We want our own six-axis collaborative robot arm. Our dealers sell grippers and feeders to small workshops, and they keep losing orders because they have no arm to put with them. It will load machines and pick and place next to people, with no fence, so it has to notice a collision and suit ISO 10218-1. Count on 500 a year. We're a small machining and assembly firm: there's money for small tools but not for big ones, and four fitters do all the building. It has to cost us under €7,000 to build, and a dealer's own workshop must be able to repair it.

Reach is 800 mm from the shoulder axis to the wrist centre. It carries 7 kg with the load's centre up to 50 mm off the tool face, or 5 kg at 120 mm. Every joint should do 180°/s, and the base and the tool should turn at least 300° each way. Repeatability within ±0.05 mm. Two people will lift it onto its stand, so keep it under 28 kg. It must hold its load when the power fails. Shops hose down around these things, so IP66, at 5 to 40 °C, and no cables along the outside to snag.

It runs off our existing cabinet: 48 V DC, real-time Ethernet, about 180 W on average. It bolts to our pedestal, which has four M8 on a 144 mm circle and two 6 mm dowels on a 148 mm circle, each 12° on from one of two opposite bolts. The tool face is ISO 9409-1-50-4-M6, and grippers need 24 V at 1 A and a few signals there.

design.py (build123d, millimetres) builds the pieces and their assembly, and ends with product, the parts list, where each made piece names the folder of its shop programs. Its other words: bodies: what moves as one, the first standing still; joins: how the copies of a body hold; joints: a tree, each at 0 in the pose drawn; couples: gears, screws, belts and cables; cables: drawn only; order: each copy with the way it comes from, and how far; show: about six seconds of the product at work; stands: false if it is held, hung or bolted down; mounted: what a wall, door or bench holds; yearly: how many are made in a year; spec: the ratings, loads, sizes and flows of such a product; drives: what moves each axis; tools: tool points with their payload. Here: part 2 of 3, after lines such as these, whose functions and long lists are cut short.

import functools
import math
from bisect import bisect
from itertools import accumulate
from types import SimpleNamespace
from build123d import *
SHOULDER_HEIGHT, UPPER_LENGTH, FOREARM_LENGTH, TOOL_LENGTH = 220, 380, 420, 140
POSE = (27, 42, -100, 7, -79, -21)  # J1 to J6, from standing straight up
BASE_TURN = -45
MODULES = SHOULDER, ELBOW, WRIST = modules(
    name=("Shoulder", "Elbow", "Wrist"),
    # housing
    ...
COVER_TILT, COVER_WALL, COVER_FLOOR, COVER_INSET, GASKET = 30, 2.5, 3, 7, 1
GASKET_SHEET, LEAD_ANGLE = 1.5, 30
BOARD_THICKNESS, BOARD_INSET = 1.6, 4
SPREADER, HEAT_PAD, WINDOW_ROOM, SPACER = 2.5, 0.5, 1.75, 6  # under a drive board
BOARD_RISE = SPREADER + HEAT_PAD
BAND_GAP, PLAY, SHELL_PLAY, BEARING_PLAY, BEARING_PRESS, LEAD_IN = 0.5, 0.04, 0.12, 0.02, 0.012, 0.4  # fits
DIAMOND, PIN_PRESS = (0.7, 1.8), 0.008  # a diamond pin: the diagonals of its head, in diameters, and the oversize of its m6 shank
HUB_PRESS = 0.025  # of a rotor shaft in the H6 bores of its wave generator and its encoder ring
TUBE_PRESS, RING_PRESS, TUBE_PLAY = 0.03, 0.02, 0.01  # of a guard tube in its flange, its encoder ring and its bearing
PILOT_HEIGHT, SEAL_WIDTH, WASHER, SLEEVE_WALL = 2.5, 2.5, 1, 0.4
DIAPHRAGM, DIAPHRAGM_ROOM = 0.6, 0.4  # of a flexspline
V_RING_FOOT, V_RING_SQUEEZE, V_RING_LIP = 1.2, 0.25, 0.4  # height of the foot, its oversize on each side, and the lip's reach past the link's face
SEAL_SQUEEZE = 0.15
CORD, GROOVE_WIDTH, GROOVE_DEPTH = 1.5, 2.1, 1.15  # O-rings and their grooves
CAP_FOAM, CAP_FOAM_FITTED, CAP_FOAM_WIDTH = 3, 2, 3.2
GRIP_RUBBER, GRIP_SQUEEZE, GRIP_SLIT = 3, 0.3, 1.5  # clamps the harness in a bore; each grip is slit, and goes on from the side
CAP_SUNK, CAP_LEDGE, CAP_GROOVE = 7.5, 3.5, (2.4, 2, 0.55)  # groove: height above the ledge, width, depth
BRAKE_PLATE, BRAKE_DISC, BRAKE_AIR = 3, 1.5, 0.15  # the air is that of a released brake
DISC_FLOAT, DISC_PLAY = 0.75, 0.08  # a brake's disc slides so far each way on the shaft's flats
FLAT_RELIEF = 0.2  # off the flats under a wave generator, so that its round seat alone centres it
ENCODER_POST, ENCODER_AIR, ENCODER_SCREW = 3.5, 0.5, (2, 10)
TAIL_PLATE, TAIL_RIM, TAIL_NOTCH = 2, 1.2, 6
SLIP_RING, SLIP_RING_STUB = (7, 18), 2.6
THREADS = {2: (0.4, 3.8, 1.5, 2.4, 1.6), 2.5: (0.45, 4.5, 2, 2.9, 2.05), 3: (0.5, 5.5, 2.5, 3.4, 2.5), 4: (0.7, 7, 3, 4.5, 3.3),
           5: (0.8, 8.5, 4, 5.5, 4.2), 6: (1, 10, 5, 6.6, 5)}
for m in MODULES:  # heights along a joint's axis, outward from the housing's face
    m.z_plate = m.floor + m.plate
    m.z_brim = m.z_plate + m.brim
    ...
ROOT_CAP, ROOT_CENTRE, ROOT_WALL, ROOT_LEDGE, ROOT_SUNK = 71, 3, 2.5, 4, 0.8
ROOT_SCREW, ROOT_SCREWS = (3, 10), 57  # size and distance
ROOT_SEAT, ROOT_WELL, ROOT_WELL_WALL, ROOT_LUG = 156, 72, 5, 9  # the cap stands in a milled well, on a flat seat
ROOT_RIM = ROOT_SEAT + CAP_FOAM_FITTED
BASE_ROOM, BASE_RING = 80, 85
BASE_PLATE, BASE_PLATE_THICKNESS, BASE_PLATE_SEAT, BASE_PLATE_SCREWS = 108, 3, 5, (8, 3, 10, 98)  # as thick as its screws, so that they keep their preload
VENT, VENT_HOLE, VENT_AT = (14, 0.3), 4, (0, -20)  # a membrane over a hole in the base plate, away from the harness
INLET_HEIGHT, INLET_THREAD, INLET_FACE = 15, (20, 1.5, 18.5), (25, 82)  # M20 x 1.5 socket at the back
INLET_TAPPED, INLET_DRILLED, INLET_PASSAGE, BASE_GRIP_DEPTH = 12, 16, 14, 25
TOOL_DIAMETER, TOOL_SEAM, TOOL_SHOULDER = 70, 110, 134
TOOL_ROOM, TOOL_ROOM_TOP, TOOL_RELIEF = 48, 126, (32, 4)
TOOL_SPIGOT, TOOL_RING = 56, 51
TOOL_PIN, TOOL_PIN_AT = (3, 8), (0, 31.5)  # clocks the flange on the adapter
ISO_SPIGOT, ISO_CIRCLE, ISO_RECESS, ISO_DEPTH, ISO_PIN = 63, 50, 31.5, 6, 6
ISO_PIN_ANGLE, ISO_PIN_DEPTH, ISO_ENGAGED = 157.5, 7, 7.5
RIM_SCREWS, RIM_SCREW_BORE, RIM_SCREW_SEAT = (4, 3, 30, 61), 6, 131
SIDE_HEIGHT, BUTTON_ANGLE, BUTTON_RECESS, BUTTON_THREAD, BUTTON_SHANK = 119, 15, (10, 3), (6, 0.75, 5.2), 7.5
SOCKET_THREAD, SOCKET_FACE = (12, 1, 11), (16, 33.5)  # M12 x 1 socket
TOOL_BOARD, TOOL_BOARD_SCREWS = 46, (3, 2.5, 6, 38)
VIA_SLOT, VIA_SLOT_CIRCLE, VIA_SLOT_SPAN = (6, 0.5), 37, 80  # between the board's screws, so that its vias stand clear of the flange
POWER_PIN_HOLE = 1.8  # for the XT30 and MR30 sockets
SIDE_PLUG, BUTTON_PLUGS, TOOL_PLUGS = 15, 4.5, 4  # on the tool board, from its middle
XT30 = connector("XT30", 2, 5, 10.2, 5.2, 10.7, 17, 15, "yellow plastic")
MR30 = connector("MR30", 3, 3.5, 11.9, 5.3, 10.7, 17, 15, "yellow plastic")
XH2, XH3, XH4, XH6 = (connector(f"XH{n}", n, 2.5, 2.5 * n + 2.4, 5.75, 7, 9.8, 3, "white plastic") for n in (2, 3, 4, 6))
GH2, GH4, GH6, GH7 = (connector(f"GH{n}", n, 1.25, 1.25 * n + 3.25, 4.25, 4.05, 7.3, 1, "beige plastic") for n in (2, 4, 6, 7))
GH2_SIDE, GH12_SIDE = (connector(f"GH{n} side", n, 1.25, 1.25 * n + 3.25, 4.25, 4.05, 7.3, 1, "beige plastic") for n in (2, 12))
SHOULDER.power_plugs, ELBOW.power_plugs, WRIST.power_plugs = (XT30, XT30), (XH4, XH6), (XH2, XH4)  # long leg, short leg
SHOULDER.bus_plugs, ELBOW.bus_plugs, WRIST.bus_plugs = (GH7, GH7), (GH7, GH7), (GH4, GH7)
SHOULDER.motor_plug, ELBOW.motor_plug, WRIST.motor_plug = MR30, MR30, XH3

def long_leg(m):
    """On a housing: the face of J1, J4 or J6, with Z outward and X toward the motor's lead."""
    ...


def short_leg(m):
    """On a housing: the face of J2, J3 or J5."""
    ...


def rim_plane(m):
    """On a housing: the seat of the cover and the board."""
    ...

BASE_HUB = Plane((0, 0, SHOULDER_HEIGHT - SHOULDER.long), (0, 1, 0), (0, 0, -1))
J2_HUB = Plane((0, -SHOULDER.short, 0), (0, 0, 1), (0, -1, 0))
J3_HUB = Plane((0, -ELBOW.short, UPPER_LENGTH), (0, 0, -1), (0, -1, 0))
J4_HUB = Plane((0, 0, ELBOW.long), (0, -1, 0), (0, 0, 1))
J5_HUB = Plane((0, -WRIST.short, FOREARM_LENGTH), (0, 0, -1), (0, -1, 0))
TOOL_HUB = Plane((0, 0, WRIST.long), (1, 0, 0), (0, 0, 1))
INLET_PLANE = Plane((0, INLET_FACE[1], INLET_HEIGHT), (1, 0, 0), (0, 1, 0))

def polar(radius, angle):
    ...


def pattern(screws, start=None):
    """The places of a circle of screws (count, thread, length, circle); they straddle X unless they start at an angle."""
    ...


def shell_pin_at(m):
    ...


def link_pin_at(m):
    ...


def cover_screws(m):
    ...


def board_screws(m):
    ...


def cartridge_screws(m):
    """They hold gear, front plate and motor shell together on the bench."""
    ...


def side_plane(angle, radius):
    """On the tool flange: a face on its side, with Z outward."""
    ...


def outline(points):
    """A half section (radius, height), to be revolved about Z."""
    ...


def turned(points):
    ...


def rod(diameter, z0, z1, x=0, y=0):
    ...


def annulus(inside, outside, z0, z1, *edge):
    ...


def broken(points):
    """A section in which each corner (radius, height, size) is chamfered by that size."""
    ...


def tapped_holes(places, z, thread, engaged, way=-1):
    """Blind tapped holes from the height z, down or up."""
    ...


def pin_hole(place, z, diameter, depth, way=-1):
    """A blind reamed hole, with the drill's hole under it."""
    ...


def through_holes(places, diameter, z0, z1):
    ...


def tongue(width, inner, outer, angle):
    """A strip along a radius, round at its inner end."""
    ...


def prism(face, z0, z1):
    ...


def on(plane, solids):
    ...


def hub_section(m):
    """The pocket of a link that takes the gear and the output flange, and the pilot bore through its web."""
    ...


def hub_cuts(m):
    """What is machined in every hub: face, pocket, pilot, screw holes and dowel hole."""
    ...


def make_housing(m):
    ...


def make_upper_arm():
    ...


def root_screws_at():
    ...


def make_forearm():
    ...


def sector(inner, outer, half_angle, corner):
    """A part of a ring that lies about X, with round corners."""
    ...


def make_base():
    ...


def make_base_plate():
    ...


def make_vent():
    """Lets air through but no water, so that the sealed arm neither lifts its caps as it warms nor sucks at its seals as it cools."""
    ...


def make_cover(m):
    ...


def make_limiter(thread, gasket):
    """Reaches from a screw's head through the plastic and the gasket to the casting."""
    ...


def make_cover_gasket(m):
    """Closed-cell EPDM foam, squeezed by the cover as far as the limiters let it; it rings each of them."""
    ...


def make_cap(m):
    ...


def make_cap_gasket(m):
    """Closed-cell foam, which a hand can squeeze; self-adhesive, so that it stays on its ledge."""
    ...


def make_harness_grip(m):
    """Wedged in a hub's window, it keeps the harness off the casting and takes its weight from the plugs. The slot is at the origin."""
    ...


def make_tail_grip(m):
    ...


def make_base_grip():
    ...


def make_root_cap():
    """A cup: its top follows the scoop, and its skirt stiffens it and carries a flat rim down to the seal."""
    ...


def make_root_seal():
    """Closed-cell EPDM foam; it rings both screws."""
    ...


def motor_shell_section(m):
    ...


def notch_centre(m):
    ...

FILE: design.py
def make_motor_shell(m):
    """Carries stator, rear bearing and brake; its flange is the bright band of the joint."""
    with BuildPart() as shell:
        revolve(outline(motor_shell_section(m)), Axis.Z)
        add(through_holes(pattern(m.gear_screws), THREADS[m.gear_screws[1]][3], 0, m.floor), mode=Mode.SUBTRACT)
        add(through_holes(pattern(cartridge_screws(m)), m.cartridge_screw[0], 0, m.floor), mode=Mode.SUBTRACT)
        add(rod(m.shell_pin[0], 0, m.floor, *shell_pin_at(m)), mode=Mode.SUBTRACT)
        add(through_holes(pattern(m.brake_screws), m.brake_screws[1], m.z_back, m.z_rear), mode=Mode.SUBTRACT)
        add(prism(tongue(m.notch, notch_centre(m), m.shell, 0), m.z_back, m.z_rear + 2), mode=Mode.SUBTRACT)
    return shell.part


def gear_holes(m, z0, z1):
    """For the gear screws and the cartridge screws."""
    return [hole for screws in (m.gear_screws, cartridge_screws(m)) for hole in through_holes(pattern(screws), THREADS[screws[1]][3], z0, z1)]


def seal_height(m):
    return m.z_front + m.bearing[3] + 0.5


def front_plate_section(m):
    bearing, seal, lip = (m.bearing[2] + BEARING_PLAY) / 2, m.shaft_seal[1] / 2, m.bearing[1] / 2 + 1
    shoulder, end, pilot = m.z_front + m.bearing[3], seal_height(m) + m.shaft_seal[2], m.z_brim - DIAPHRAGM - DIAPHRAGM_ROOM
    outside = [(m.stator[0] / 2 - 0.5, m.z_front, 0.3), (m.stator[0] / 2 - 0.5, m.floor), ((m.gear - PLAY) / 2, m.floor, 0.3), ((m.gear - PLAY) / 2, m.z_plate, 0.3),
               ((m.spline - PLAY) / 2, m.z_plate), ((m.spline - PLAY) / 2, pilot, 0.2), (m.bearing[2] / 2 + 2.5, pilot), (m.bearing[2] / 2 + 2.5, end + 1.5, 0.5)]
    inside = [(lip, end + 1.5, 0.3), (lip, end), (seal, end), (seal, shoulder, 0.2), (bearing, shoulder), (bearing, m.z_front, LEAD_IN)]
    return broken(outside + inside)


def make_front_plate(m):
    """Centres the gear, and carries the grease seal and the front bearing, which locates the shaft."""
    with BuildPart() as plate:
        revolve(outline(front_plate_section(m)), Axis.Z)
        add(gear_holes(m, m.floor, m.z_plate), mode=Mode.SUBTRACT)
    return plate.part


def nose_heights(m):
    """Where the wave generator sits on the shaft."""
    return m.z_ring + 1, m.z_spline - 2


def tail_shoulder(m):
    return m.z_back - 1


def ring_shoulder(m):
    """The motor's encoder ring stands against it."""
    return disc_heights(m)[0] - DISC_FLOAT


def rotor_shaft_section(m, stock=0):
    """stock: on the ground seats."""
    journal, tip = ((size + BEARING_PRESS) / 2 + stock for size in (m.bearing[1], m.nose_seal[0]))
    cam, tail = ((size + HUB_PRESS) / 2 + stock for size in (m.shaft_end, m.nose_seal[0]))
    end, (low, high) = m.shaft_end / 2, nose_heights(m)
    outside = [(tail, m.z_tail, 0.3), (tail, ring_shoulder(m)), (end, ring_shoulder(m), 0.3), (end, tail_shoulder(m)), (journal, tail_shoulder(m), 0.3),
               (journal, m.z_rear), (m.collar / 2, m.z_rear, 0.3), (m.collar / 2, m.z_stack), (m.collar / 2 + 1, m.z_stack), (m.collar / 2 + 1, m.z_stack + 2),
               (m.collar / 2, m.z_stack + 2), (m.collar / 2, m.z_front), (journal, m.z_front), (journal, low, 0.25), (cam, low), (cam, high, 0.3), (tip, high), (tip, m.z_nose, LEAD_IN)]
    inside = [(m.shaft_bore / 2, m.z_nose, 0.2), (m.shaft_bore / 2, m.z_tail, 0.2)]
    return broken(outside + inside)


def flat_cuts(m, z0, z1, less=0):
    return [Solid.make_box(4, m.shaft_end, z1 - z0, Plane((x, -m.shaft_end / 2, z0))) for x in ((m.flats - less) / 2, -(m.flats - less) / 2 - 4)]


def make_rotor_shaft(m):
    """Hollow, with two flats at each end for the wave generator and the brake disc."""
    with BuildPart() as shaft:
        revolve(outline(rotor_shaft_section(m)), Axis.Z)
        add(flat_cuts(m, *nose_heights(m), FLAT_RELIEF) + flat_cuts(m, ring_shoulder(m), tail_shoulder(m)), mode=Mode.SUBTRACT)
    return shaft.part


def flange_recess(m):
    return m.flexspline + 2


def output_flange_section(m):
    spigot, rim, tube, seal = (flange_recess(m) - PLAY) / 2, m.z_spline + m.flange_rim, m.tube_bearing[1] / 2, m.nose_seal[1] / 2
    outside = [(spigot, m.z_spline - 1, 0.3), (spigot, m.z_spline), (m.spline / 2, m.z_spline, 0.3), (m.spline / 2, rim, 0.3), (m.flange_boss / 2, rim),
               (m.flange_boss / 2, m.z_flange, 0.3), ((m.pilot - PLAY) / 2, m.z_flange), ((m.pilot - PLAY) / 2, m.z_flange + PILOT_HEIGHT, 0.5)]
    inside = [(tube, m.z_flange + PILOT_HEIGHT, 0.2), (tube, m.z_recess, 0.2), (seal, m.z_recess), (seal, m.z_spline - 1, LEAD_IN)]
    return broken(outside + inside)


def make_output_flange(m):
    with BuildPart() as flange:
        revolve(outline(output_flange_section(m)), Axis.Z)
        add(through_holes(pattern(m.flange_screws), THREADS[m.flange_screws[1]][3], m.z_spline - 1, m.z_flange), mode=Mode.SUBTRACT)
        add(through_holes(pattern(m.link_screws), m.link_screws[1], m.z_spline - 1, m.z_flange), mode=Mode.SUBTRACT)
        add(pin_hole(link_pin_at(m), m.z_flange, m.link_pin[0], m.link_pin[1] / 2), mode=Mode.SUBTRACT)
    return flange.part


def guard_tube_section(m):
    """Pressed into the output flange up to one shoulder; the output's encoder ring stands against the other, beside the bearing."""
    outer, bore, top, shoulder = m.tube[0] / 2, m.tube[1] / 2, m.z_flange + PILOT_HEIGHT, m.z_tail - ENCODER_AIR
    tight, free = (m.tube_bearing[1] + TUBE_PRESS) / 2, (m.tube_bearing[1] - TUBE_PLAY) / 2
    return broken([(free, m.z_tube, 0.3), (free, shoulder), (outer, shoulder, 0.1), (outer, m.z_recess, 0.1), (tight, m.z_recess), (tight, top, 0.3), (bore, top, 0.3), (bore, m.z_tube, 0.3)])


def make_guard_tube(m):
    """Keeps the cables off the motor's shaft, and brings the output's angle back to the encoder."""
    with BuildPart() as tube:
        revolve(outline(guard_tube_section(m)), Axis.Z)
    return tube.part


def tail_radius(m):
    return m.encoder_head / 2 + 1


def tail_plate_section(m):
    r, head, seat, grip = tail_radius(m), (m.encoder_head + PLAY) / 2, (m.tube_bearing[2] - BEARING_PRESS) / 2, m.tube_bearing[2] / 2
    top, back = m.z_head + TAIL_RIM, m.z_head - TAIL_PLATE
    outside = [(grip + 2, m.z_end, 0.3), (grip + 2, back), (r, back, 0.3), (r, top, 0.2)]
    inside = [(head, top, 0.3), (head, m.z_head), (seat, m.z_head, 0.3), (seat, m.z_tube), (grip - 1, m.z_tube), (grip - 1, m.z_end + GRIP_RUBBER),
              (grip, m.z_end + GRIP_RUBBER), (grip, m.z_end, LEAD_IN)]
    return broken(outside + inside)


def encoder_lead_radius(m):
    return 0.35 * m.brake[0]


def make_tail_plate(m):
    """Carries the guard tube's bearing, centres the encoder head on it, and holds the harness's grip."""
    with BuildPart() as plate:
        revolve(outline(tail_plate_section(m)), Axis.Z)
        add(through_holes(pattern(m.brake_screws, 0), THREADS[ENCODER_SCREW[0]][3], m.z_head - TAIL_PLATE, m.z_head), mode=Mode.SUBTRACT)
        add(prism(tongue(TAIL_NOTCH, encoder_lead_radius(m), m.shell, 180), m.z_head - TAIL_PLATE, m.z_head + TAIL_RIM), mode=Mode.SUBTRACT)
    return plate.part


# ---------------------------------------------------------------- bought pieces of a drive
def make_flexspline(m):
    r, web, top = m.flexspline / 2, m.z_brim - DIAPHRAGM, m.z_spline - 1.7
    clamp = m.spline / 2
    with BuildPart() as spline:
        revolve(outline([(clamp, m.z_plate), (m.gear / 2, m.z_plate), (m.gear / 2, m.z_brim), (r, m.z_brim), (r, m.z_ring + 1),
                         (r + 0.4, m.z_ring + 1.4), (r + 0.4, top), (r - 0.6, top), (r - 0.6, web), (clamp, web)]), Axis.Z)
        add(gear_holes(m, m.z_plate, m.z_brim), mode=Mode.SUBTRACT)
    return spline.part


def make_circular_spline(m):
    r, recess = m.flexspline / 2 + 0.45, flange_recess(m) / 2
    with BuildPart() as spline:
        revolve(outline(broken([(r, m.z_ring + 0.5), (m.spline / 2, m.z_ring + 0.5, 0.3), (m.spline / 2, m.z_spline, 0.3), (recess, m.z_spline, 0.3),
                                (recess, m.z_spline - 1.5), (r, m.z_spline - 1.5)])), Axis.Z)
        add(through_holes(pattern(m.flange_screws), THREADS[m.flange_screws[1]][3], m.z_ring, m.z_spline), mode=Mode.SUBTRACT)
    return spline.part


def flatted_bore(m, z0, z1, play, flat_play):
    """Takes an end of the shaft."""
    mouths = [turned([(0, z), (m.shaft_end / 2 + 0.3, z), (m.flats / 2 - 0.5, z + way * 0.6), (0, z + way * 0.6)]) for z, way in ((z0, 1), (z1, -1))]
    return [rod(m.shaft_end + play, z0, z1).cut(*flat_cuts(m, z0, z1, -flat_play)), *(mouth.cut(*flat_cuts(m, z0, z1, -0.6)) for mouth in mouths)]


def make_wave_generator(m):
    """The cam with its thin ball bearing; it is pressed on the shaft, and comes off with a puller."""
    (low, high), r = nose_heights(m), m.flexspline / 2 - 0.65
    race = 0.08 * m.flexspline
    with BuildPart() as cam:
        revolve(outline([(0, low), (r - race - 1, low), (r - race - 1, low + 1), (r - 1, low + 1), (r - 1, low), (r, low), (r, high), (r - 1, high), (r - 1, high - 1),
                         (r - race - 1, high - 1), (r - race - 1, high), (0, high)]), Axis.Z)
        add([rod(race - 0.4, low + 0.3, high - 0.3, x, y) for x, y in pattern((23, 0, 0, 2 * r - race - 2))])
        add(flatted_bore(m, low, high, 0, 0), mode=Mode.SUBTRACT)
    return cam.part


def make_outer_ring(m):
    r, mid, roller = m.spline / 2, (m.z_brim + m.z_ring) / 2, (m.gear_screws[3] - THREADS[m.gear_screws[1]][3] - m.spline) / 2 - 0.6
    with BuildPart() as ring:
        revolve(outline(broken([(r, m.z_brim), (m.gear / 2, m.z_brim), (m.gear / 2, m.z_ring, 0.5), (r, m.z_ring), (r, mid + roller), (r + roller, mid), (r, mid - roller)])), Axis.Z)
        add(gear_holes(m, m.z_brim, m.z_ring), mode=Mode.SUBTRACT)
    return ring.part


def make_inner_ring(m):
    """With the crossed rollers, drawn as one ridge."""
    r, mid, roller = m.spline / 2 - 0.04, (m.z_brim + m.z_ring) / 2, (m.gear_screws[3] - THREADS[m.gear_screws[1]][3] - m.spline) / 2 - 0.6
    bore, low, high = m.flexspline / 2 + 1, m.z_brim + 0.5, m.z_ring + 0.5
    with BuildPart() as ring:
        revolve(outline([(bore, low), (r, low), (r, mid - roller), (r + roller, mid), (r, mid + roller), (r, high), (bore, high)]), Axis.Z)
        add(through_holes(pattern(m.flange_screws), m.flange_screws[1], low, high), mode=Mode.SUBTRACT)
    return ring.part


def make_stator(m):
    """A stack with twelve teeth, and the ends of their coils."""
    outer, bore = m.stator[0] / 2, m.stator[1] / 2
    with BuildPart() as stator:
        revolve(outline(annulus(2 * bore, 2 * outer - PLAY, m.z_seat, m.z_stack, 0.3)), Axis.Z)
        coil = prism(sector(bore + 1, outer - 2, 13, 1.5), m.z_seat - m.winding, m.z_stack + m.winding)
        add([Rot(0, 0, 30 * k) * coil for k in range(12)])
    return stator.part


def make_rotor(m):
    """A steel ring with ten magnets."""
    outer = m.stator[1] / 2 - 0.5
    with BuildPart() as rotor:
        revolve(outline(annulus(m.collar + PLAY, 2 * outer - 3, m.z_seat, m.z_stack, 0.3)), Axis.Z)
        add([Rot(0, 0, 36 * k) * prism(sector(outer - 2, outer, 16, 0.4), m.z_seat, m.z_stack) for k in range(10)])
    return rotor.part


def make_bearing_ring(bearing, outer):
    """The balls are drawn as one ridge on the inner ring."""
    number, bore, outside, width = bearing
    r, ball, mid = (bore + 0.32 * (outside - bore)) / 2 + 0.05 * outer, 0.18 * (outside - bore), width / 2
    race = [(r, 0), (r, mid - ball), (r + ball, mid), (r, mid + ball), (r, width)]
    seat = (outside if outer else bore) / 2
    with BuildPart() as ring:
        revolve(outline(broken([*race, (seat, width, 0.3), (seat, 0, 0.3)])), Axis.Z)
    return ring.part


def make_wave_washer(m):
    """2.5 high when free, it preloads both bearings; drawn as a flat ring of its fitted height"""
    with BuildPart() as washer:
        revolve(outline(annulus(*m.washer, 0, WASHER)), Axis.Z)
    return washer.part


def make_lip_seal(shaft, outside, width):
    """Its back stands on Z = 0, and its lip faces the grease."""
    lip, r = shaft / 2 - SEAL_SQUEEZE, outside / 2 + SEAL_SQUEEZE
    with BuildPart() as seal:
        revolve(outline(broken([(lip + 0.6, 0), (r, 0), (r, width, 0.3), (r - 1, width), (r - 1, 1), (lip + 1.2, 1), (lip + 1, width - 0.5),
                                (lip, width - 0.5), (lip, width - 1.2)])), Axis.Z)
    return seal.part


def make_v_ring(m):
    """Its foot is squeezed between the band and the gear's fixed rim; its lip runs on the link's face."""
    r, seat, back, tip = m.gear / 2 + 0.25, m.gear / 2 + SEAL_WIDTH, m.band - 1.6, m.band + V_RING_LIP
    inner, outer, low, high = m.gear / 2 - V_RING_SQUEEZE, seat + V_RING_SQUEEZE, m.z_seal + LEAD_IN, m.z_seal + V_RING_FOOT
    with BuildPart() as ring:
        revolve(outline([(r, m.z_seal), (seat - 0.2, m.z_seal), (outer, low), (outer, high), (seat - 0.2, back), (r + 0.8, back), (r + 0.8, m.band - 1),
                         (seat - 0.55, tip - 0.55), (seat - 1.1, tip), (r, m.band - 0.65), (r, back), (inner, high), (inner, low)]), Axis.Z)
    return ring.part


def make_cable_sleeve(m):
    """Lines the guard tube and its mouth."""
    outer, bore, mouth = (m.tube[1] - PLAY) / 2, m.tube[1] / 2 - SLEEVE_WALL, m.z_flange + PILOT_HEIGHT
    with BuildPart() as sleeve:
        revolve(outline(broken([(outer, m.z_tube, 0.2), (outer, mouth), (outer + 1.5, mouth), (outer + 1.5, mouth + SLEEVE_WALL), (bore, mouth + SLEEVE_WALL, 0.3), (bore, m.z_tube)])), Axis.Z)
    return sleeve.part


def make_slip_ring(m):
    """The capsule, in the rear end of J6's guard tube."""
    with BuildPart() as capsule:
        revolve(outline(broken([(0, m.z_tube), (SLIP_RING[0] / 2, m.z_tube, 0.3), (SLIP_RING[0] / 2, m.z_tube + SLIP_RING[1], 0.3), (0, m.z_tube + SLIP_RING[1])])), Axis.Z)
        add(rod(SLIP_RING_STUB + PLAY, m.z_tube, m.z_tube + SLIP_RING[1] / 2), mode=Mode.SUBTRACT)
    return capsule.part


def make_slip_ring_stub(m):
    """Held still by the tail grip."""
    with BuildPart() as stub:
        add(rod(SLIP_RING_STUB, m.z_end, m.z_tube + SLIP_RING[1] / 2))
    return stub.part


def make_o_ring(bore, cord=CORD):
    with BuildPart() as ring:
        Torus((bore + cord) / 2, cord / 2)
    return ring.part


def disc_heights(m):
    low = m.z_brake + BRAKE_PLATE + BRAKE_AIR
    return low, low + BRAKE_DISC


def make_brake(m):
    """Magnet with its coil and springs, armature, spacers and end plate."""
    (outside, length), (count, thread, screw, circle) = m.brake, m.brake_screws
    r, bore, (low, high) = outside / 2, m.shaft_end / 2 + 2, disc_heights(m)
    with BuildPart() as brake:
        revolve(outline([(bore, m.z_back + 1), (m.back_hole / 2 - PLAY, m.z_back + 1), (m.back_hole / 2 - PLAY, m.z_back), (r, m.z_back), (r, high + 1.8), (r - 2, high + 1.8),
                         (r - 2, high + 1.5), (r, high + 1.5), (r, high + BRAKE_AIR), (bore, high + BRAKE_AIR)]), Axis.Z)
        revolve(outline(annulus(2 * bore + 3, outside, m.z_brake, low - BRAKE_AIR)), Axis.Z)
        add(through_holes(pattern(m.brake_screws), thread + 2.2, low - BRAKE_AIR, high + BRAKE_AIR))
        add(through_holes(pattern(m.brake_screws), THREADS[thread][3], m.z_brake, m.z_back), mode=Mode.SUBTRACT)
        add(through_holes(pattern(m.brake_screws, 0), ENCODER_SCREW[0], m.z_brake, low), mode=Mode.SUBTRACT)
    return brake.part


def make_brake_disc(m):
    """Floats on the shaft's flats, so that the armature pushes it against the end plate and both its faces grip."""
    (count, thread, screw, circle), (low, high), hub = m.brake_screws, disc_heights(m), m.shaft_end / 2 + 1.5
    r, top = (circle - thread - 2.2) / 2 - 0.5, tail_shoulder(m) - DISC_FLOAT
    with BuildPart() as disc:
        revolve(outline([(0, low), (r, low), (r, high), (hub, high), (hub, top), (0, top)]), Axis.Z)
        add(flatted_bore(m, low, top, DISC_PLAY, DISC_PLAY), mode=Mode.SUBTRACT)
    return disc.part

def make_motor_ring(m):
    bore, r, hub, inner = m.nose_seal[0] / 2, m.encoder_ring / 2, m.shaft_end / 2 + 3, m.flats / 2 + 1 + ENCODER_AIR
    with BuildPart() as ring:
        revolve(outline(broken([(bore, ring_shoulder(m), 0.2), (hub, ring_shoulder(m)), (hub, m.z_tail), (r, m.z_tail), (r, m.z_track), (inner, m.z_track),
                                (inner, m.z_tail), (bore, m.z_tail)])), Axis.Z)
    return ring.part


def make_output_ring(m):
    bore, r, top = (m.tube_bearing[1] - TUBE_PLAY - RING_PRESS) / 2, m.flats / 2 + 1, m.z_tail - ENCODER_AIR
    with BuildPart() as ring:
        revolve(outline(broken([(bore, top, 0.2), (r, top), (r, m.z_track), (bore + 1, m.z_track), (bore + 1, m.z_head), (bore, m.z_head)])), Axis.Z)
    return ring.part


def make_encoder_head(m):
    with BuildPart() as head:
        revolve(outline(annulus(m.tube_bearing[1] + 3, m.encoder_head, m.z_head, m.z_head + BOARD_THICKNESS)), Axis.Z)
        add(through_holes(pattern(m.brake_screws, 0), 4.5, m.z_head + BOARD_THICKNESS, m.z_brake))
        add(through_holes(pattern(m.brake_screws, 0), THREADS[ENCODER_SCREW[0]][3], m.z_head, m.z_brake), mode=Mode.SUBTRACT)
    return head.part


@functools.cache
def make_screw(thread, length):
    """ISO 4762."""
    pitch, head, key = THREADS[thread][:3]
    with BuildPart() as screw:
        revolve(outline(broken([(0, -length), (thread / 2, -length, 0.12 * thread), (thread / 2, 0), (head / 2, 0), (head / 2, thread, 0.09 * thread), (0, thread)])), Axis.Z)
        with BuildSketch(Plane.XY.offset(thread)):
            RegularPolygon(key / 2, 6, major_radius=False)
        extrude(amount=-0.55 * thread, mode=Mode.SUBTRACT)
    return screw.part


def make_link_screw(m):
    """Its conical washer, drawn pressed flat, spreads the load on the aluminium and makes up for bedding."""
    (count, thread, length, circle), (washer, thickness) = m.link_screws, m.link_washer
    with BuildPart() as screw:
        add([Pos(0, 0, thickness) * make_screw(thread, length), rod(washer, 0, thickness)])
    return screw.part


def make_button_screw(length):
    """ISO 7380 M3."""
    with BuildPart() as screw:
        revolve(outline([(0, -length), (1.15, -length), (1.5, 0.36 - length), (1.5, 0), (2.85, 0), (2.85, 0.25), (2.6, 0.66), (1.15, 1.65), (0, 1.65)]), Axis.Z)
        with BuildSketch(Plane.XY.offset(1.65)):
            RegularPolygon(1, 6, major_radius=False)
        extrude(amount=-1.1, mode=Mode.SUBTRACT)
    return screw.part


def make_pin(diameter, length):
    """ISO 2338."""
    with BuildPart() as pin:
        revolve(outline(broken([(0, 0), (diameter / 2, 0, diameter / 10), (diameter / 2, length, diameter / 10), (0, length)])), Axis.Z)
    return pin.part


def make_diamond_pin(diameter, length):
    """Clocks a piece that a pilot centres. The head bears only along Y, square to the pilot's radius, so an error in their distance cannot jam it."""
    x, y = (share * diameter / 2 for share in DIAMOND)
    shank, head, edge = (diameter + PIN_PRESS) / 2, (diameter - PLAY) / 2, diameter / 10
    with BuildPart() as pin:
        revolve(outline(broken([(0, 0), (shank, 0, edge), (shank, length / 2), (head, length / 2), (head, length, edge), (0, length)])), Axis.Z)
        with BuildSketch(Plane.XY.offset(length / 2)):
            Circle(diameter)
            Polygon((x, 0), (0, y), (-x, 0), (0, -y), mode=Mode.SUBTRACT)
        extrude(amount=length / 2, mode=Mode.SUBTRACT)
    return pin.part


# ---------------------------------------------------------------- tool end
def tool_adapter_section():
    """In the heights of J6; the hub's pocket is turned with it."""
    m, r, top = WRIST, TOOL_DIAMETER / 2, TOOL_SEAM - WRIST.long
    outside = [(r, m.band, 1), (r, top, 0.4)]
    inside = [(TOOL_SPIGOT / 2, top, 0.3), (TOOL_SPIGOT / 2, m.z_web), *hub_section(m)[-2:0:-1]]
    return broken(outside + inside)


def make_tool_adapter():
    m = WRIST
    with BuildPart() as adapter:
        revolve(outline(tool_adapter_section()), Axis.Z)
        add(hub_cuts(m)[3:], mode=Mode.SUBTRACT)
        add(pin_hole(TOOL_PIN_AT, TOOL_SEAM - m.long, TOOL_PIN[0], TOOL_PIN[1] / 2), mode=Mode.SUBTRACT)
        add(tapped_holes(pattern(RIM_SCREWS), TOOL_SEAM - m.long, RIM_SCREWS[1], RIM_SCREWS[2] - RIM_SCREW_SEAT + TOOL_SEAM), mode=Mode.SUBTRACT)
    return adapter.part


def tool_flange_section():
    r, spigot, low = TOOL_DIAMETER / 2, (TOOL_SPIGOT - PLAY) / 2, WRIST.long + WRIST.z_web + GROOVE_DEPTH
    outside = [(spigot, low, 0.3), (spigot, TOOL_SEAM), (r, TOOL_SEAM, 0.4), (r, TOOL_SHOULDER, 1), (ISO_SPIGOT / 2, TOOL_SHOULDER), (ISO_SPIGOT / 2, TOOL_LENGTH, 0.5)]
    inside = [(ISO_RECESS / 2, TOOL_LENGTH, 0.5), (ISO_RECESS / 2, TOOL_LENGTH - ISO_DEPTH), (0, TOOL_LENGTH - ISO_DEPTH), (0, TOOL_ROOM_TOP + TOOL_RELIEF[1]),
              (TOOL_RELIEF[0] / 2, TOOL_ROOM_TOP + TOOL_RELIEF[1]), (TOOL_RELIEF[0] / 2, TOOL_ROOM_TOP), (TOOL_ROOM / 2, TOOL_ROOM_TOP), (TOOL_ROOM / 2, low, 0.3)]
    return broken(outside + inside)


def iso_holes_at():
    """The dowel hole first, then the seven threads."""
    return pattern((8, 6, 0, ISO_CIRCLE), ISO_PIN_ANGLE)


def via_slots():
    """Start, middle and end of each curved slot in the seat of the tool board."""
    count = TOOL_BOARD_SCREWS[0]
    return [[polar(VIA_SLOT_CIRCLE / 2, 360 * (k + 0.5) / count + way * VIA_SLOT_SPAN / 2) for way in (-1, 0, 1)] for k in range(count)]


def make_tool_flange():
    r = TOOL_DIAMETER / 2
    with BuildPart() as flange:
        revolve(outline(tool_flange_section()), Axis.Z)
        with BuildSketch(Plane.XY.offset(TOOL_ROOM_TOP)):
            for points in via_slots():
                SlotArc(Edge.make_three_point_arc(*points), VIA_SLOT[0])
        extrude(amount=VIA_SLOT[1], mode=Mode.SUBTRACT)
        add(tapped_holes(iso_holes_at()[1:], TOOL_LENGTH, 6, ISO_ENGAGED), mode=Mode.SUBTRACT)
        add(pin_hole(iso_holes_at()[0], TOOL_LENGTH, ISO_PIN, ISO_PIN_DEPTH), mode=Mode.SUBTRACT)
        add(pin_hole(TOOL_PIN_AT, TOOL_SEAM, TOOL_PIN[0], TOOL_PIN[1] / 2 + 0.5, 1), mode=Mode.SUBTRACT)
        add(through_holes(pattern(RIM_SCREWS), THREADS[RIM_SCREWS[1]][3], TOOL_SEAM, TOOL_LENGTH), mode=Mode.SUBTRACT)
        add(through_holes(pattern(RIM_SCREWS), RIM_SCREW_BORE, RIM_SCREW_SEAT, TOOL_LENGTH), mode=Mode.SUBTRACT)
        add(tapped_holes(pattern(TOOL_BOARD_SCREWS, 0), TOOL_ROOM_TOP, TOOL_BOARD_SCREWS[1], TOOL_BOARD_SCREWS[2] - BOARD_THICKNESS, 1), mode=Mode.SUBTRACT)
        for angle in (BUTTON_ANGLE, -BUTTON_ANGLE):
            add(on(side_plane(angle, r - BUTTON_RECESS[1]), [rod(BUTTON_RECESS[0], 0, 5), rod(BUTTON_THREAD[0], -10, 0)]), mode=Mode.SUBTRACT)
        add(on(side_plane(180, SOCKET_FACE[1]), [rod(SOCKET_FACE[0], 0, 5), rod(SOCKET_THREAD[0], -12, 0)]), mode=Mode.SUBTRACT)
    return flange.part


def make_button():
    with BuildPart() as button:
        revolve(outline(broken([(0, -BUTTON_SHANK), (BUTTON_THREAD[0] / 2, -BUTTON_SHANK), (BUTTON_THREAD[0] / 2, 0), (4.5, 0), (4.5, 1.2, 0.3), (3, 1.2), (3, 2.6, 0.5), (0, 2.6)])), Axis.Z)
    return button.part


def make_tool_socket():
    """IEC 61076-2-101 M12, twelve poles."""
    with BuildPart() as socket:
        add([rod(SOCKET_THREAD[0], -10, 0), rod(SOCKET_THREAD[0], 3, 10)])
        with BuildSketch():
            RegularPolygon(6.5, 6, major_radius=False)
        extrude(amount=3)
        add(rod(8.2, 5, 10), mode=Mode.SUBTRACT)
    return socket.part


def make_dust_cap():
    with BuildPart() as cap:
        revolve(outline(broken([(SOCKET_THREAD[0] / 2, 5), (7.5, 5, 0.5), (7.5, 11.5, 1), (0, 11.5), (0, 10), (SOCKET_THREAD[0] / 2, 10)])), Axis.Z)
    return cap.part


def make_inlet():
    """Hybrid socket for power, earth and bus."""
    with BuildPart() as inlet:
        add([rod(INLET_THREAD[0], -9, 0), rod(19, 4, 16)])
        with BuildSketch():
            RegularPolygon(10.5, 6, major_radius=False)
        extrude(amount=4)
        add(rod(15, 7, 16), mode=Mode.SUBTRACT)
        add([rod(1.5, 6, 14, x, y) for x, y in pattern((8, 0, 0, 9))])
    return inlet.part


# ---------------------------------------------------------------- boards and connectors
def keyed(kind, wall):
    """The plan of a connector; its cut corner lets the plug in one way only."""
    x, y = kind.length / 2 - wall, kind.width / 2 - wall
    return Face(Wire.make_polygon(broken([(-x, -y), (x, -y), (x, y, 1.2 - wall / 2), (-x, y)])))


def make_socket(kind):
    with BuildPart() as socket:
        extrude(keyed(kind, 0), kind.socket)
        add(prism(keyed(kind, 0.6), 0.3 * kind.socket, kind.socket), mode=Mode.SUBTRACT)
    return socket.part


def make_plug(kind):
    with BuildPart() as plug:
        add([prism(keyed(kind, 0.6), 0.3 * kind.socket, kind.socket), prism(keyed(kind, 0), kind.socket, kind.mated)])
    return plug.part


def board_notch(m):
    """Width and centre of the notches that clear the cover's screws."""
    return THREADS[m.cover_screw][1] + 5.6, cover_screws(m)[3] / 2


def board_plan(m, hole):
    with BuildSketch() as plan:
        Circle(m.board / 2)
        add([tongue(*board_notch(m), m.rim, angle) for angle in (0, 90, 180, 270)], mode=Mode.SUBTRACT)
        with Locations(pattern(board_screws(m))):
            Circle(hole / 2, mode=Mode.SUBTRACT)
    return plan.sketch


def make_drive_board(m):
    with BuildPart() as board:
        with BuildSketch():
            add(board_plan(m, m.cover_screw + 0.2))
            for at, kind, turn in zip((*m.power_at, *m.motor_at), (*m.power_plugs, m.motor_plug, m.motor_plug), (0, 0, 90, 90)):
                if kind in (XT30, MR30):
                    with Locations(Location(at, turn)), GridLocations(kind.pitch, 0, kind.poles, 1):
                        Circle(POWER_PIN_HOLE / 2, mode=Mode.SUBTRACT)
        extrude(amount=BOARD_THICKNESS)
    return board.part


def socket_window(*ports):
    """Room for a group of sockets."""
    box = Compound([p.place * keyed(p.kind, -WINDOW_ROOM) for p in ports]).bounding_box()
    face = Pos(box.center().X, box.center().Y) * Face.make_rect(box.size.X, box.size.Y)
    return face.fillet_2d(1.5, face.vertices())


def make_under_board(m, thickness):
    windows = [socket_window(*ports) for j in m.joints for ports in ((j.power, j.bus, j.encoder), (j.motor,), (j.brake,))]
    plan = board_plan(m, THREADS[m.cover_screw][3])
    with BuildPart() as sheet:
        with BuildSketch():
            add(plan)
            add(windows, mode=Mode.SUBTRACT)
        extrude(amount=thickness)
    return sheet.part


def make_heat_spreader(m):
    """Leads the heat of both bridges from the board's back into the housing's ledge."""
    return make_under_board(m, SPREADER)


def make_heat_pad(m):
    """Filled silicone on glass cloth, tacky on both sides: it insulates the board from the spreader."""
    return make_under_board(m, HEAT_PAD)


def make_spacer(m):
    """The wrist's bridges lose half a watt each, so its board needs no spreader."""
    with BuildPart() as spacer:
        revolve(outline(annulus(m.cover_screw + 0.2, SPACER, 0, BOARD_RISE, 0.2)), Axis.Z)
    return spacer.part


def make_tool_board():
    with BuildPart() as board:
        with BuildSketch():
            Circle(TOOL_BOARD / 2)
            with Locations(pattern(TOOL_BOARD_SCREWS, 0)):
                Circle(TOOL_BOARD_SCREWS[1] / 2 + 0.1, mode=Mode.SUBTRACT)
        extrude(amount=BOARD_THICKNESS)
    return board.part


# ---------------------------------------------------------------- the pose
AT_BASE = Rot(0, 0, BASE_TURN)
AT_SHOULDER = Pos(0, 0, SHOULDER_HEIGHT) * Rot(0, 0, POSE[0])
AT_UPPER_ARM = AT_SHOULDER * Rot(0, POSE[1], 0)
ELBOW_AXES = AT_UPPER_ARM * Pos(0, 0, UPPER_LENGTH) * Rot(0, POSE[2], 0)
AT_FOREARM = ELBOW_AXES * Rot(0, 0, POSE[3])
WRIST_AXES = AT_FOREARM * Pos(0, 0, FOREARM_LENGTH) * Rot(0, POSE[4], 0)
AT_TOOL = WRIST_AXES * Rot(0, 0, POSE[5])
SHOULDER.at, ELBOW.at, WRIST.at = AT_SHOULDER, ELBOW_AXES * Rot(0, 180, 0), WRIST_AXES * Rot(0, 180, 0)


def joint(number, m, leg, link, at, hub, axis):
    """A drive: its frame in the housing and its frame on the link. axis: 1 if the joint counts about the drive's Z, else -1."""
    return SimpleNamespace(name=f"J{number}", number=number, m=m, second=1 - number % 2, leg=leg(m), fixed=m.at * leg(m).location, output=at * hub.location,
                           housing=m.name.lower(), link=link, rotor=f"J{number} rotor", axis=axis)


JOINTS = J1, J2, J3, J4, J5, J6 = [
    joint(1, SHOULDER, long_leg, "base", AT_BASE, BASE_HUB, -1), joint(2, SHOULDER, short_leg, "upper arm", AT_UPPER_ARM, J2_HUB, -1),
    joint(3, ELBOW, short_leg, "upper arm", AT_UPPER_ARM, J3_HUB, -1), joint(4, ELBOW, long_leg, "forearm", AT_FOREARM, J4_HUB, 1),
    joint(5, WRIST, short_leg, "forearm", AT_FOREARM, J5_HUB, -1), joint(6, WRIST, long_leg, "tool", AT_TOOL, TOOL_HUB, 1)]
for m, capped in zip(MODULES, (J2, J3, J5)):
    m.joints, m.capped, m.at_rim = [j for j in JOINTS if j.m is m], capped, m.at * rim_plane(m).location
    m.at_board = m.at_rim * Pos(0, 0, BOARD_RISE)
FLIP = Rot(180, 0, 0)
AT_TOOL_BOARD = AT_TOOL * Pos(0, 0, TOOL_ROOM_TOP) * FLIP
PORTS = []


def port(kind, board, body, at_board, place):
    """A socket on a board, with Z toward its lead."""
    number = sum(p.kind is kind for p in PORTS) + 1
    PORTS.append(SimpleNamespace(kind=kind, board=board, body=body, place=place, at=at_board * place, socket=f"{kind.name} socket-{number}", plug=f"{kind.name} plug-{number}"))
    return PORTS[-1]


for j in JOINTS:
    m, k = j.m, int(j is j.m.capped)
    j.power, j.bus, j.motor, j.brake, j.encoder = (
        port(kind, f"{m.name} board", j.housing, m.at_board, Pos(*places[k]) * Rot(0, 0, turn) * FLIP) for kind, places, turn in (
            (m.power_plugs[k], m.power_at, 180 * (m is SHOULDER)), (m.bus_plugs[k], m.bus_at, 0), (m.motor_plug, m.motor_at, 90),
            (GH2, m.brake_at, 90), (GH6, m.encoder_at, 90)))
TOOL_POWER, TOOL_BUS = (port(kind, "Tool board", "tool", AT_TOOL_BOARD, Pos(0, side * TOOL_PLUGS, BOARD_THICKNESS)) for kind, side in ((XH2, 1), (GH4, -1)))
*BUTTON_PORTS, SOCKET_PORT = (
    port(kind, "Tool board", "tool", AT_TOOL_BOARD, Plane((side * (SIDE_PLUG - kind.mated), y, BOARD_THICKNESS + kind.width / 2), (0, side, 0), (side, 0, 0)).location)
    for kind, side, y in ((GH2_SIDE, 1, -BUTTON_PLUGS), (GH2_SIDE, 1, BUTTON_PLUGS), (GH12_SIDE, -1, 0)))


def placed(piece, frames, z=0, places=((0, 0),), turn=Location()):
    return [frame * Pos(x, y, z) * turn * piece for frame in frames for x, y in places]


def fixed(piece, m, *where):
    """Copies in both drives of a module, placed from the housing."""
    return placed(piece, [j.fixed for j in m.joints], *where)


def output(piece, m, *where):
    """Copies in both drives of a module, placed from the links."""
    return placed(piece, [j.output for j in m.joints], *where)


def at_ports(make, kind):
    return placed(make(kind), [p.at for p in PORTS if p.kind is kind])


def screw(screws):
    return make_screw(*screws[1:3])


def bearing_places(m):
    """Front and rear, in both drives."""
    return [j.fixed * Pos(0, 0, z) for j in m.joints for z in (m.z_front, m.z_rear - m.bearing[3])]


def tail_grip_places(m):
    """With their slots along the housing's X."""
    return [j.fixed * Pos(0, 0, m.z_end) * Rot(0, 0, 0 if j is m.capped else -LEAD_ANGLE) for j in m.joints]


def grip_place(m):
    """In the window of a capped hub, with Z along the harness."""
    return m.capped.output * Plane((m.cap / 2 - CAP_LEDGE + 0.5, 0, m.z_web + m.harness_rise), (0, 1, 0), (1, 0, 0)).location


if __name__ == "__main__":
    assembly = Compound(children=[
        AT_BASE * make_base(),  # Base-1
        AT_BASE * Pos(0, 0, BASE_PLATE_SEAT + GROOVE_DEPTH / 2) * make_o_ring(BASE_RING),  # Base O-ring-1
        AT_BASE * Pos(0, 0, BASE_PLATE_SEAT - BASE_PLATE_THICKNESS) * make_base_plate(),  # Base plate-1
        AT_BASE * Pos(*VENT_AT, BASE_PLATE_SEAT) * make_vent(),  # Vent membrane-1
        *placed(make_button_screw(BASE_PLATE_SCREWS[2]), [AT_BASE], BASE_PLATE_SEAT - BASE_PLATE_THICKNESS, pattern(BASE_PLATE_SCREWS), FLIP),  # Base plate screw
        AT_BASE * INLET_PLANE.location * make_inlet(),  # Inlet socket-1
        AT_BASE * INLET_PLANE.location * Pos(0, 0, -BASE_GRIP_DEPTH) * make_base_grip(),  # Base grip-1
        AT_UPPER_ARM * make_upper_arm(),  # Upper arm-1
        AT_FOREARM * make_forearm(),  # Forearm-1
        AT_FOREARM * Pos(0, ROOT_CENTRE, ROOT_SEAT) * make_root_seal(),  # Root seal-1
        *placed(make_limiter(ROOT_SCREW[0], CAP_FOAM_FITTED), [AT_FOREARM], ROOT_SEAT, root_screws_at()),  # Root cap limiter
        AT_FOREARM * make_root_cap(),  # Root cap-1
        *placed(make_screw(*ROOT_SCREW), [AT_FOREARM], ROOT_RIM + COVER_FLOOR, root_screws_at()),  # Root cap screw
        J6.output * make_tool_adapter(),  # Tool adapter-1
        J6.output * Pos(0, 0, WRIST.z_web + GROOVE_DEPTH / 2) * make_o_ring(TOOL_RING),  # Tool O-ring-1
        AT_TOOL * Pos(*TOOL_PIN_AT, TOOL_SEAM - TOOL_PIN[1] / 2) * Rot(0, 0, 90) * make_diamond_pin(*TOOL_PIN),  # Tool dowel-1
        AT_TOOL * make_tool_flange(),  # Tool flange-1
        *placed(screw(RIM_SCREWS), [AT_TOOL], RIM_SCREW_SEAT, pattern(RIM_SCREWS)),  # Rim screw
        AT_TOOL_BOARD * make_tool_board(),  # Tool board-1
        *placed(screw(TOOL_BOARD_SCREWS), [AT_TOOL], TOOL_ROOM_TOP - BOARD_THICKNESS, pattern(TOOL_BOARD_SCREWS, 0), FLIP),  # Tool board screw
        *placed(make_button(), [AT_TOOL * side_plane(side * BUTTON_ANGLE, TOOL_DIAMETER / 2 - BUTTON_RECESS[1]).location for side in (1, -1)]),  # Button
        AT_TOOL * side_plane(180, SOCKET_FACE[1]).location * make_tool_socket(),  # Tool socket-1
        AT_TOOL * side_plane(180, SOCKET_FACE[1]).location * make_dust_cap(),  # Dust cap-1

        SHOULDER.at * make_housing(SHOULDER),  # Shoulder housing-1
        SHOULDER.at_rim * make_cover_gasket(SHOULDER),  # Shoulder cover gasket-1
        SHOULDER.at_rim * Pos(0, 0, GASKET) * make_cover(SHOULDER),  # Shoulder cover-1
        *placed(screw(cover_screws(SHOULDER)), [SHOULDER.at_rim], GASKET + COVER_FLOOR, pattern(cover_screws(SHOULDER), 0)),  # Shoulder cover screw
        *placed(make_limiter(SHOULDER.cover_screw, GASKET), [SHOULDER.at_rim], 0, pattern(cover_screws(SHOULDER), 0)),  # Shoulder cover limiter
        SHOULDER.at_rim * make_heat_spreader(SHOULDER),  # Shoulder heat spreader-1
        SHOULDER.at_rim * Pos(0, 0, SPREADER) * make_heat_pad(SHOULDER),  # Shoulder heat pad-1
        SHOULDER.at_board * make_drive_board(SHOULDER),  # Shoulder board-1
        *placed(screw(board_screws(SHOULDER)), [SHOULDER.at_board], BOARD_THICKNESS, pattern(board_screws(SHOULDER))),  # Shoulder board screw
        SHOULDER.capped.output * Pos(0, 0, SHOULDER.z_ledge + CAP_FOAM_FITTED) * make_cap(SHOULDER),  # Shoulder cap-1
        SHOULDER.capped.output * Pos(0, 0, SHOULDER.z_ledge) * make_cap_gasket(SHOULDER),  # Shoulder cap gasket-1
        grip_place(SHOULDER) * make_harness_grip(SHOULDER),  # Shoulder harness grip-1
        *fixed(make_o_ring(SHOULDER.face_ring), SHOULDER, -GROOVE_DEPTH / 2),  # Shoulder face O-ring
        *fixed(make_pin(*SHOULDER.shell_pin), SHOULDER, SHOULDER.floor - 0.5 - SHOULDER.shell_pin[1], [shell_pin_at(SHOULDER)]),  # Shoulder shell dowel
        *fixed(make_motor_shell(SHOULDER), SHOULDER),  # Shoulder motor shell
        *fixed(make_stator(SHOULDER), SHOULDER),  # Shoulder stator
        *fixed(make_wave_washer(SHOULDER), SHOULDER, SHOULDER.z_rear - SHOULDER.bearing[3] - WASHER),  # Shoulder wave washer
        *fixed(make_rotor_shaft(SHOULDER), SHOULDER),  # Shoulder rotor shaft
        *fixed(make_rotor(SHOULDER), SHOULDER),  # Shoulder rotor
        *placed(make_bearing_ring(SHOULDER.bearing, False), bearing_places(SHOULDER)),  # Shoulder bearing inner
        *placed(make_bearing_ring(SHOULDER.bearing, True), bearing_places(SHOULDER)),  # Shoulder bearing outer
        *fixed(make_front_plate(SHOULDER), SHOULDER),  # Shoulder front plate
        *fixed(make_lip_seal(*SHOULDER.shaft_seal), SHOULDER, seal_height(SHOULDER)),  # Shoulder shaft seal
        *output(make_lip_seal(*SHOULDER.nose_seal), SHOULDER, SHOULDER.z_recess, [(0, 0)], FLIP),  # Shoulder nose seal
        *fixed(make_brake(SHOULDER), SHOULDER),  # Shoulder brake
        *fixed(make_brake_disc(SHOULDER), SHOULDER),  # Shoulder brake disc
        *fixed(screw(SHOULDER.brake_screws), SHOULDER, SHOULDER.z_brake, pattern(SHOULDER.brake_screws), FLIP),  # Shoulder brake screw
        *fixed(make_motor_ring(SHOULDER), SHOULDER),  # Shoulder motor encoder ring
        *output(make_output_ring(SHOULDER), SHOULDER),  # Shoulder output encoder ring
        *fixed(make_encoder_head(SHOULDER), SHOULDER),  # Shoulder encoder head
        *fixed(make_tail_plate(SHOULDER), SHOULDER),  # Shoulder tail plate
        *output(make_bearing_ring(SHOULDER.tube_bearing, False), SHOULDER, SHOULDER.z_tube),  # Shoulder tube bearing inner
        *fixed(make_bearing_ring(SHOULDER.tube_bearing, True), SHOULDER, SHOULDER.z_tube),  # Shoulder tube bearing outer
        *placed(make_tail_grip(SHOULDER), tail_grip_places(SHOULDER)),  # Shoulder tail grip
        *fixed(make_screw(*ENCODER_SCREW), SHOULDER, SHOULDER.z_head - TAIL_PLATE, pattern(SHOULDER.brake_screws, 0), FLIP),  # Shoulder encoder screw
        *fixed(make_flexspline(SHOULDER), SHOULDER),  # Shoulder flexspline
        *fixed(make_wave_generator(SHOULDER), SHOULDER),  # Shoulder wave generator
        *output(make_circular_spline(SHOULDER), SHOULDER),  # Shoulder circular spline
        *fixed(make_outer_ring(SHOULDER), SHOULDER),  # Shoulder roller outer ring
        *output(make_inner_ring(SHOULDER), SHOULDER),  # Shoulder roller inner ring
        *fixed(screw(SHOULDER.gear_screws), SHOULDER, SHOULDER.z_ring, pattern(SHOULDER.gear_screws)),  # Shoulder gear screw
        *fixed(screw(cartridge_screws(SHOULDER)), SHOULDER, SHOULDER.z_ring, pattern(cartridge_screws(SHOULDER))),  # Shoulder cartridge screw
        *fixed(make_v_ring(SHOULDER), SHOULDER),  # Shoulder V-ring
        *output(make_output_flange(SHOULDER), SHOULDER),  # Shoulder output flange
        *output(make_guard_tube(SHOULDER), SHOULDER),  # Shoulder guard tube
        *output(make_cable_sleeve(SHOULDER), SHOULDER),  # Shoulder cable sleeve
        *output(screw(SHOULDER.flange_screws), SHOULDER, SHOULDER.z_spline + SHOULDER.flange_rim, pattern(SHOULDER.flange_screws)),  # Shoulder flange screw
        *output(make_diamond_pin(*SHOULDER.link_pin), SHOULDER, SHOULDER.z_flange - SHOULDER.link_pin[1] / 2, [link_pin_at(SHOULDER)]),  # Shoulder link dowel
        *output(make_link_screw(SHOULDER), SHOULDER, SHOULDER.z_web, pattern(SHOULDER.link_screws)),  # Shoulder link screw

        ELBOW.at * make_housing(ELBOW),  # Elbow housing-1
        ELBOW.at_rim * make_cover_gasket(ELBOW),  # Elbow cover gasket-1
        ELBOW.at_rim * Pos(0, 0, GASKET) * make_cover(ELBOW),  # Elbow cover-1
        *placed(screw(cover_screws(ELBOW)), [ELBOW.at_rim], GASKET + COVER_FLOOR, pattern(cover_screws(ELBOW), 0)),  # Elbow cover screw
        *placed(make_limiter(ELBOW.cover_screw, GASKET), [ELBOW.at_rim], 0, pattern(cover_screws(ELBOW), 0)),  # Elbow cover limiter
        ELBOW.at_rim * make_heat_spreader(ELBOW),  # Elbow heat spreader-1
        ELBOW.at_rim * Pos(0, 0, SPREADER) * make_heat_pad(ELBOW),  # Elbow heat pad-1
        ELBOW.at_board * make_drive_board(ELBOW),  # Elbow board-1
        *placed(screw(board_screws(ELBOW)), [ELBOW.at_board], BOARD_THICKNESS, pattern(board_screws(ELBOW))),  # Elbow board screw
        ELBOW.capped.output * Pos(0, 0, ELBOW.z_ledge + CAP_FOAM_FITTED) * make_cap(ELBOW),  # Elbow cap-1
        ELBOW.capped.output * Pos(0, 0, ELBOW.z_ledge) * make_cap_gasket(ELBOW),  # Elbow cap gasket-1
        grip_place(ELBOW) * make_harness_grip(ELBOW),  # Elbow harness grip-1
        *fixed(make_o_ring(ELBOW.face_ring), ELBOW, -GROOVE_DEPTH / 2),  # Elbow face O-ring
        *fixed(make_pin(*ELBOW.shell_pin), ELBOW, ELBOW.floor - 0.5 - ELBOW.shell_pin[1], [shell_pin_at(ELBOW)]),  # Elbow shell dowel
        *fixed(make_motor_shell(ELBOW), ELBOW),  # Elbow motor shell
        *fixed(make_stator(ELBOW), ELBOW),  # Elbow stator
        *fixed(make_wave_washer(ELBOW), ELBOW, ELBOW.z_rear - ELBOW.bearing[3] - WASHER),  # Elbow wave washer
        *fixed(make_rotor_shaft(ELBOW), ELBOW),  # Elbow rotor shaft
        *fixed(make_rotor(ELBOW), ELBOW),  # Elbow rotor
        *placed(make_bearing_ring(ELBOW.bearing, False), bearing_places(ELBOW)),  # Elbow bearing inner
        *placed(make_bearing_ring(ELBOW.bearing, True), bearing_places(ELBOW)),  # Elbow bearing outer
        *fixed(make_front_plate(ELBOW), ELBOW),  # Elbow front plate
        *fixed(make_lip_seal(*ELBOW.shaft_seal), ELBOW, seal_height(ELBOW)),  # Elbow shaft seal
        *output(make_lip_seal(*ELBOW.nose_seal), ELBOW, ELBOW.z_recess, [(0, 0)], FLIP),  # Elbow nose seal
        *fixed(make_brake(ELBOW), ELBOW),  # Elbow brake
        *fixed(make_brake_disc(ELBOW), ELBOW),  # Elbow brake disc
        *fixed(screw(ELBOW.brake_screws), ELBOW, ELBOW.z_brake, pattern(ELBOW.brake_screws), FLIP),  # Elbow brake screw
        *fixed(make_motor_ring(ELBOW), ELBOW),  # Elbow motor encoder ring
        *output(make_output_ring(ELBOW), ELBOW),  # Elbow output encoder ring
        *fixed(make_encoder_head(ELBOW), ELBOW),  # Elbow encoder head
        *fixed(make_tail_plate(ELBOW), ELBOW),  # Elbow tail plate
        *output(make_bearing_ring(ELBOW.tube_bearing, False), ELBOW, ELBOW.z_tube),  # Elbow tube bearing inner
        *fixed(make_bearing_ring(ELBOW.tube_bearing, True), ELBOW, ELBOW.z_tube),  # Elbow tube bearing outer
        *placed(make_tail_grip(ELBOW), tail_grip_places(ELBOW)),  # Elbow tail grip
        *fixed(make_screw(*ENCODER_SCREW), ELBOW, ELBOW.z_head - TAIL_PLATE, pattern(ELBOW.brake_screws, 0), FLIP),  # Elbow encoder screw
        *fixed(make_flexspline(ELBOW), ELBOW),  # Elbow flexspline
        *fixed(make_wave_generator(ELBOW), ELBOW),  # Elbow wave generator
        *output(make_circular_spline(ELBOW), ELBOW),  # Elbow circular spline
        *fixed(make_outer_ring(ELBOW), ELBOW),  # Elbow roller outer ring
        *output(make_inner_ring(ELBOW), ELBOW),  # Elbow roller inner ring
        *fixed(screw(ELBOW.gear_screws), ELBOW, ELBOW.z_ring, pattern(ELBOW.gear_screws)),  # Elbow gear screw
        *fixed(screw(cartridge_screws(ELBOW)), ELBOW, ELBOW.z_ring, pattern(cartridge_screws(ELBOW))),  # Elbow cartridge screw
        *fixed(make_v_ring(ELBOW), ELBOW),  # Elbow V-ring
        *output(make_output_flange(ELBOW), ELBOW),  # Elbow output flange
        *output(make_guard_tube(ELBOW), ELBOW),  # Elbow guard tube
        *output(make_cable_sleeve(ELBOW), ELBOW),  # Elbow cable sleeve

        *output(screw(ELBOW.flange_screws), ELBOW, ELBOW.z_spline + ELBOW.flange_rim, pattern(ELBOW.flange_screws)),  # Elbow flange screw
        *output(make_diamond_pin(*ELBOW.link_pin), ELBOW, ELBOW.z_flange - ELBOW.link_pin[1] / 2, [link_pin_at(ELBOW)]),  # Elbow link dowel
        *output(make_link_screw(ELBOW), ELBOW, ELBOW.z_web, pattern(ELBOW.link_screws)),  # Elbow link screw

        WRIST.at * make_housing(WRIST),  # Wrist housing-1
        WRIST.at_rim * make_cover_gasket(WRIST),  # Wrist cover gasket-1
        WRIST.at_rim * Pos(0, 0, GASKET) * make_cover(WRIST),  # Wrist cover-1
        *placed(screw(cover_screws(WRIST)), [WRIST.at_rim], GASKET + COVER_FLOOR, pattern(cover_screws(WRIST), 0)),  # Wrist cover screw
        *placed(make_limiter(WRIST.cover_screw, GASKET), [WRIST.at_rim], 0, pattern(cover_screws(WRIST), 0)),  # Wrist cover limiter
        *placed(make_spacer(WRIST), [WRIST.at_rim], 0, pattern(board_screws(WRIST))),  # Wrist board spacer
        WRIST.at_board * make_drive_board(WRIST),  # Wrist board-1
        *placed(screw(board_screws(WRIST)), [WRIST.at_board], BOARD_THICKNESS, pattern(board_screws(WRIST))),  # Wrist board screw
        WRIST.capped.output * Pos(0, 0, WRIST.z_ledge + CAP_FOAM_FITTED) * make_cap(WRIST),  # Wrist cap-1
        WRIST.capped.output * Pos(0, 0, WRIST.z_ledge) * make_cap_gasket(WRIST),  # Wrist cap gasket-1
        grip_place(WRIST) * make_harness_grip(WRIST),  # Wrist harness grip-1
        *fixed(make_o_ring(WRIST.face_ring), WRIST, -GROOVE_DEPTH / 2),  # Wrist face O-ring
        *fixed(make_pin(*WRIST.shell_pin), WRIST, WRIST.floor - 0.5 - WRIST.shell_pin[1], [shell_pin_at(WRIST)]),  # Wrist shell dowel
        *fixed(make_motor_shell(WRIST), WRIST),  # Wrist motor shell
        *fixed(make_stator(WRIST), WRIST),  # Wrist stator
        *fixed(make_wave_washer(WRIST), WRIST, WRIST.z_rear - WRIST.bearing[3] - WASHER),  # Wrist wave washer
        *fixed(make_rotor_shaft(WRIST), WRIST),  # Wrist rotor shaft
        *fixed(make_rotor(WRIST), WRIST),  # Wrist rotor
        *placed(make_bearing_ring(WRIST.bearing, False), bearing_places(WRIST)),  # Wrist bearing inner
        *placed(make_bearing_ring(WRIST.bearing, True), bearing_places(WRIST)),  # Wrist bearing outer
        *fixed(make_front_plate(WRIST), WRIST),  # Wrist front plate
        *fixed(make_lip_seal(*WRIST.shaft_seal), WRIST, seal_height(WRIST)),  # Wrist shaft seal
        *output(make_lip_seal(*WRIST.nose_seal), WRIST, WRIST.z_recess, [(0, 0)], FLIP),  # Wrist nose seal
        *fixed(make_brake(WRIST), WRIST),  # Wrist brake
        *fixed(make_brake_disc(WRIST), WRIST),  # Wrist brake disc
        *fixed(screw(WRIST.brake_screws), WRIST, WRIST.z_brake, pattern(WRIST.brake_screws), FLIP),  # Wrist brake screw
        *fixed(make_motor_ring(WRIST), WRIST),  # Wrist motor encoder ring
        *output(make_output_ring(WRIST), WRIST),  # Wrist output encoder ring
        *fixed(make_encoder_head(WRIST), WRIST),  # Wrist encoder head
        *fixed(make_tail_plate(WRIST), WRIST),  # Wrist tail plate
        *output(make_bearing_ring(WRIST.tube_bearing, False), WRIST, WRIST.z_tube),  # Wrist tube bearing inner
        *fixed(make_bearing_ring(WRIST.tube_bearing, True), WRIST, WRIST.z_tube),  # Wrist tube bearing outer
        *placed(make_tail_grip(WRIST), tail_grip_places(WRIST)),  # Wrist tail grip
        *fixed(make_screw(*ENCODER_SCREW), WRIST, WRIST.z_head - TAIL_PLATE, pattern(WRIST.brake_screws, 0), FLIP),  # Wrist encoder screw
        *fixed(make_flexspline(WRIST), WRIST),  # Wrist flexspline
        *fixed(make_wave_generator(WRIST), WRIST),  # Wrist wave generator
        *output(make_circular_spline(WRIST), WRIST),  # Wrist circular spline
        *fixed(make_outer_ring(WRIST), WRIST),  # Wrist roller outer ring
        *output(make_inner_ring(WRIST), WRIST),  # Wrist roller inner ring
        *fixed(screw(WRIST.gear_screws), WRIST, WRIST.z_ring, pattern(WRIST.gear_screws)),  # Wrist gear screw
        *fixed(screw(cartridge_screws(WRIST)), WRIST, WRIST.z_ring, pattern(cartridge_screws(WRIST))),  # Wrist cartridge screw
        *fixed(make_v_ring(WRIST), WRIST),  # Wrist V-ring
        *output(make_output_flange(WRIST), WRIST),  # Wrist output flange
        *output(make_guard_tube(WRIST), WRIST),  # Wrist guard tube
        *output(make_cable_sleeve(WRIST), WRIST),  # Wrist cable sleeve
        *output(screw(WRIST.flange_screws), WRIST, WRIST.z_spline + WRIST.flange_rim, pattern(WRIST.flange_screws)),  # Wrist flange screw
        *output(make_diamond_pin(*WRIST.link_pin), WRIST, WRIST.z_flange - WRIST.link_pin[1] / 2, [link_pin_at(WRIST)]),  # Wrist link dowel
        *output(make_link_screw(WRIST), WRIST, WRIST.z_web, pattern(WRIST.link_screws)),  # Wrist link screw
        J6.output * make_slip_ring(WRIST),  # Slip ring-1
        J6.fixed * make_slip_ring_stub(WRIST),  # Slip ring stub-1

        *at_ports(make_socket, XT30),  # XT30 socket
        *at_ports(make_plug, XT30),  # XT30 plug
        *at_ports(make_socket, MR30),  # MR30 socket
        *at_ports(make_plug, MR30),  # MR30 plug
        *at_ports(make_socket, XH2),  # XH2 socket
        *at_ports(make_plug, XH2),  # XH2 plug
        *at_ports(make_socket, XH3),  # XH3 socket
        *at_ports(make_plug, XH3),  # XH3 plug
        *at_ports(make_socket, XH4),  # XH4 socket
        *at_ports(make_plug, XH4),  # XH4 plug
        *at_ports(make_socket, XH6),  # XH6 socket
        *at_ports(make_plug, XH6),  # XH6 plug
        *at_ports(make_socket, GH2),  # GH2 socket
        *at_ports(make_plug, GH2),  # GH2 plug
        *at_ports(make_socket, GH4),  # GH4 socket
        *at_ports(make_plug, GH4),  # GH4 plug
        *at_ports(make_socket, GH6),  # GH6 socket
        *at_ports(make_plug, GH6),  # GH6 plug
        *at_ports(make_socket, GH7),  # GH7 socket
        *at_ports(make_plug, GH7),  # GH7 plug
        *at_ports(make_socket, GH2_SIDE),  # GH2 side socket
        *at_ports(make_plug, GH2_SIDE),  # GH2 side plug
        *at_ports(make_socket, GH12_SIDE),  # GH12 side socket
        *at_ports(make_plug, GH12_SIDE),  # GH12 side plug
    ])


# ---------------------------------------------------------------- the product
def spot(frame, x=0, y=0, z=0):
    return [round(v, 3) for v in (frame * Pos(x, y, z)).position]


def heading(frame, x=0, y=0, z=1):
    return [round(v, 6) for v in ((frame * Pos(x, y, z)).position - frame.position).normalized()]


def copy(j, kind):
    return f"{j.m.name} {kind}-{j.second + 1}"


def copies(j, kind, count):
    return [f"{j.m.name} {kind}-{j.second * count + k + 1}" for k in range(count)]


def several(kind, count):
    return [f"{kind}-{k + 1}" for k in range(count)]
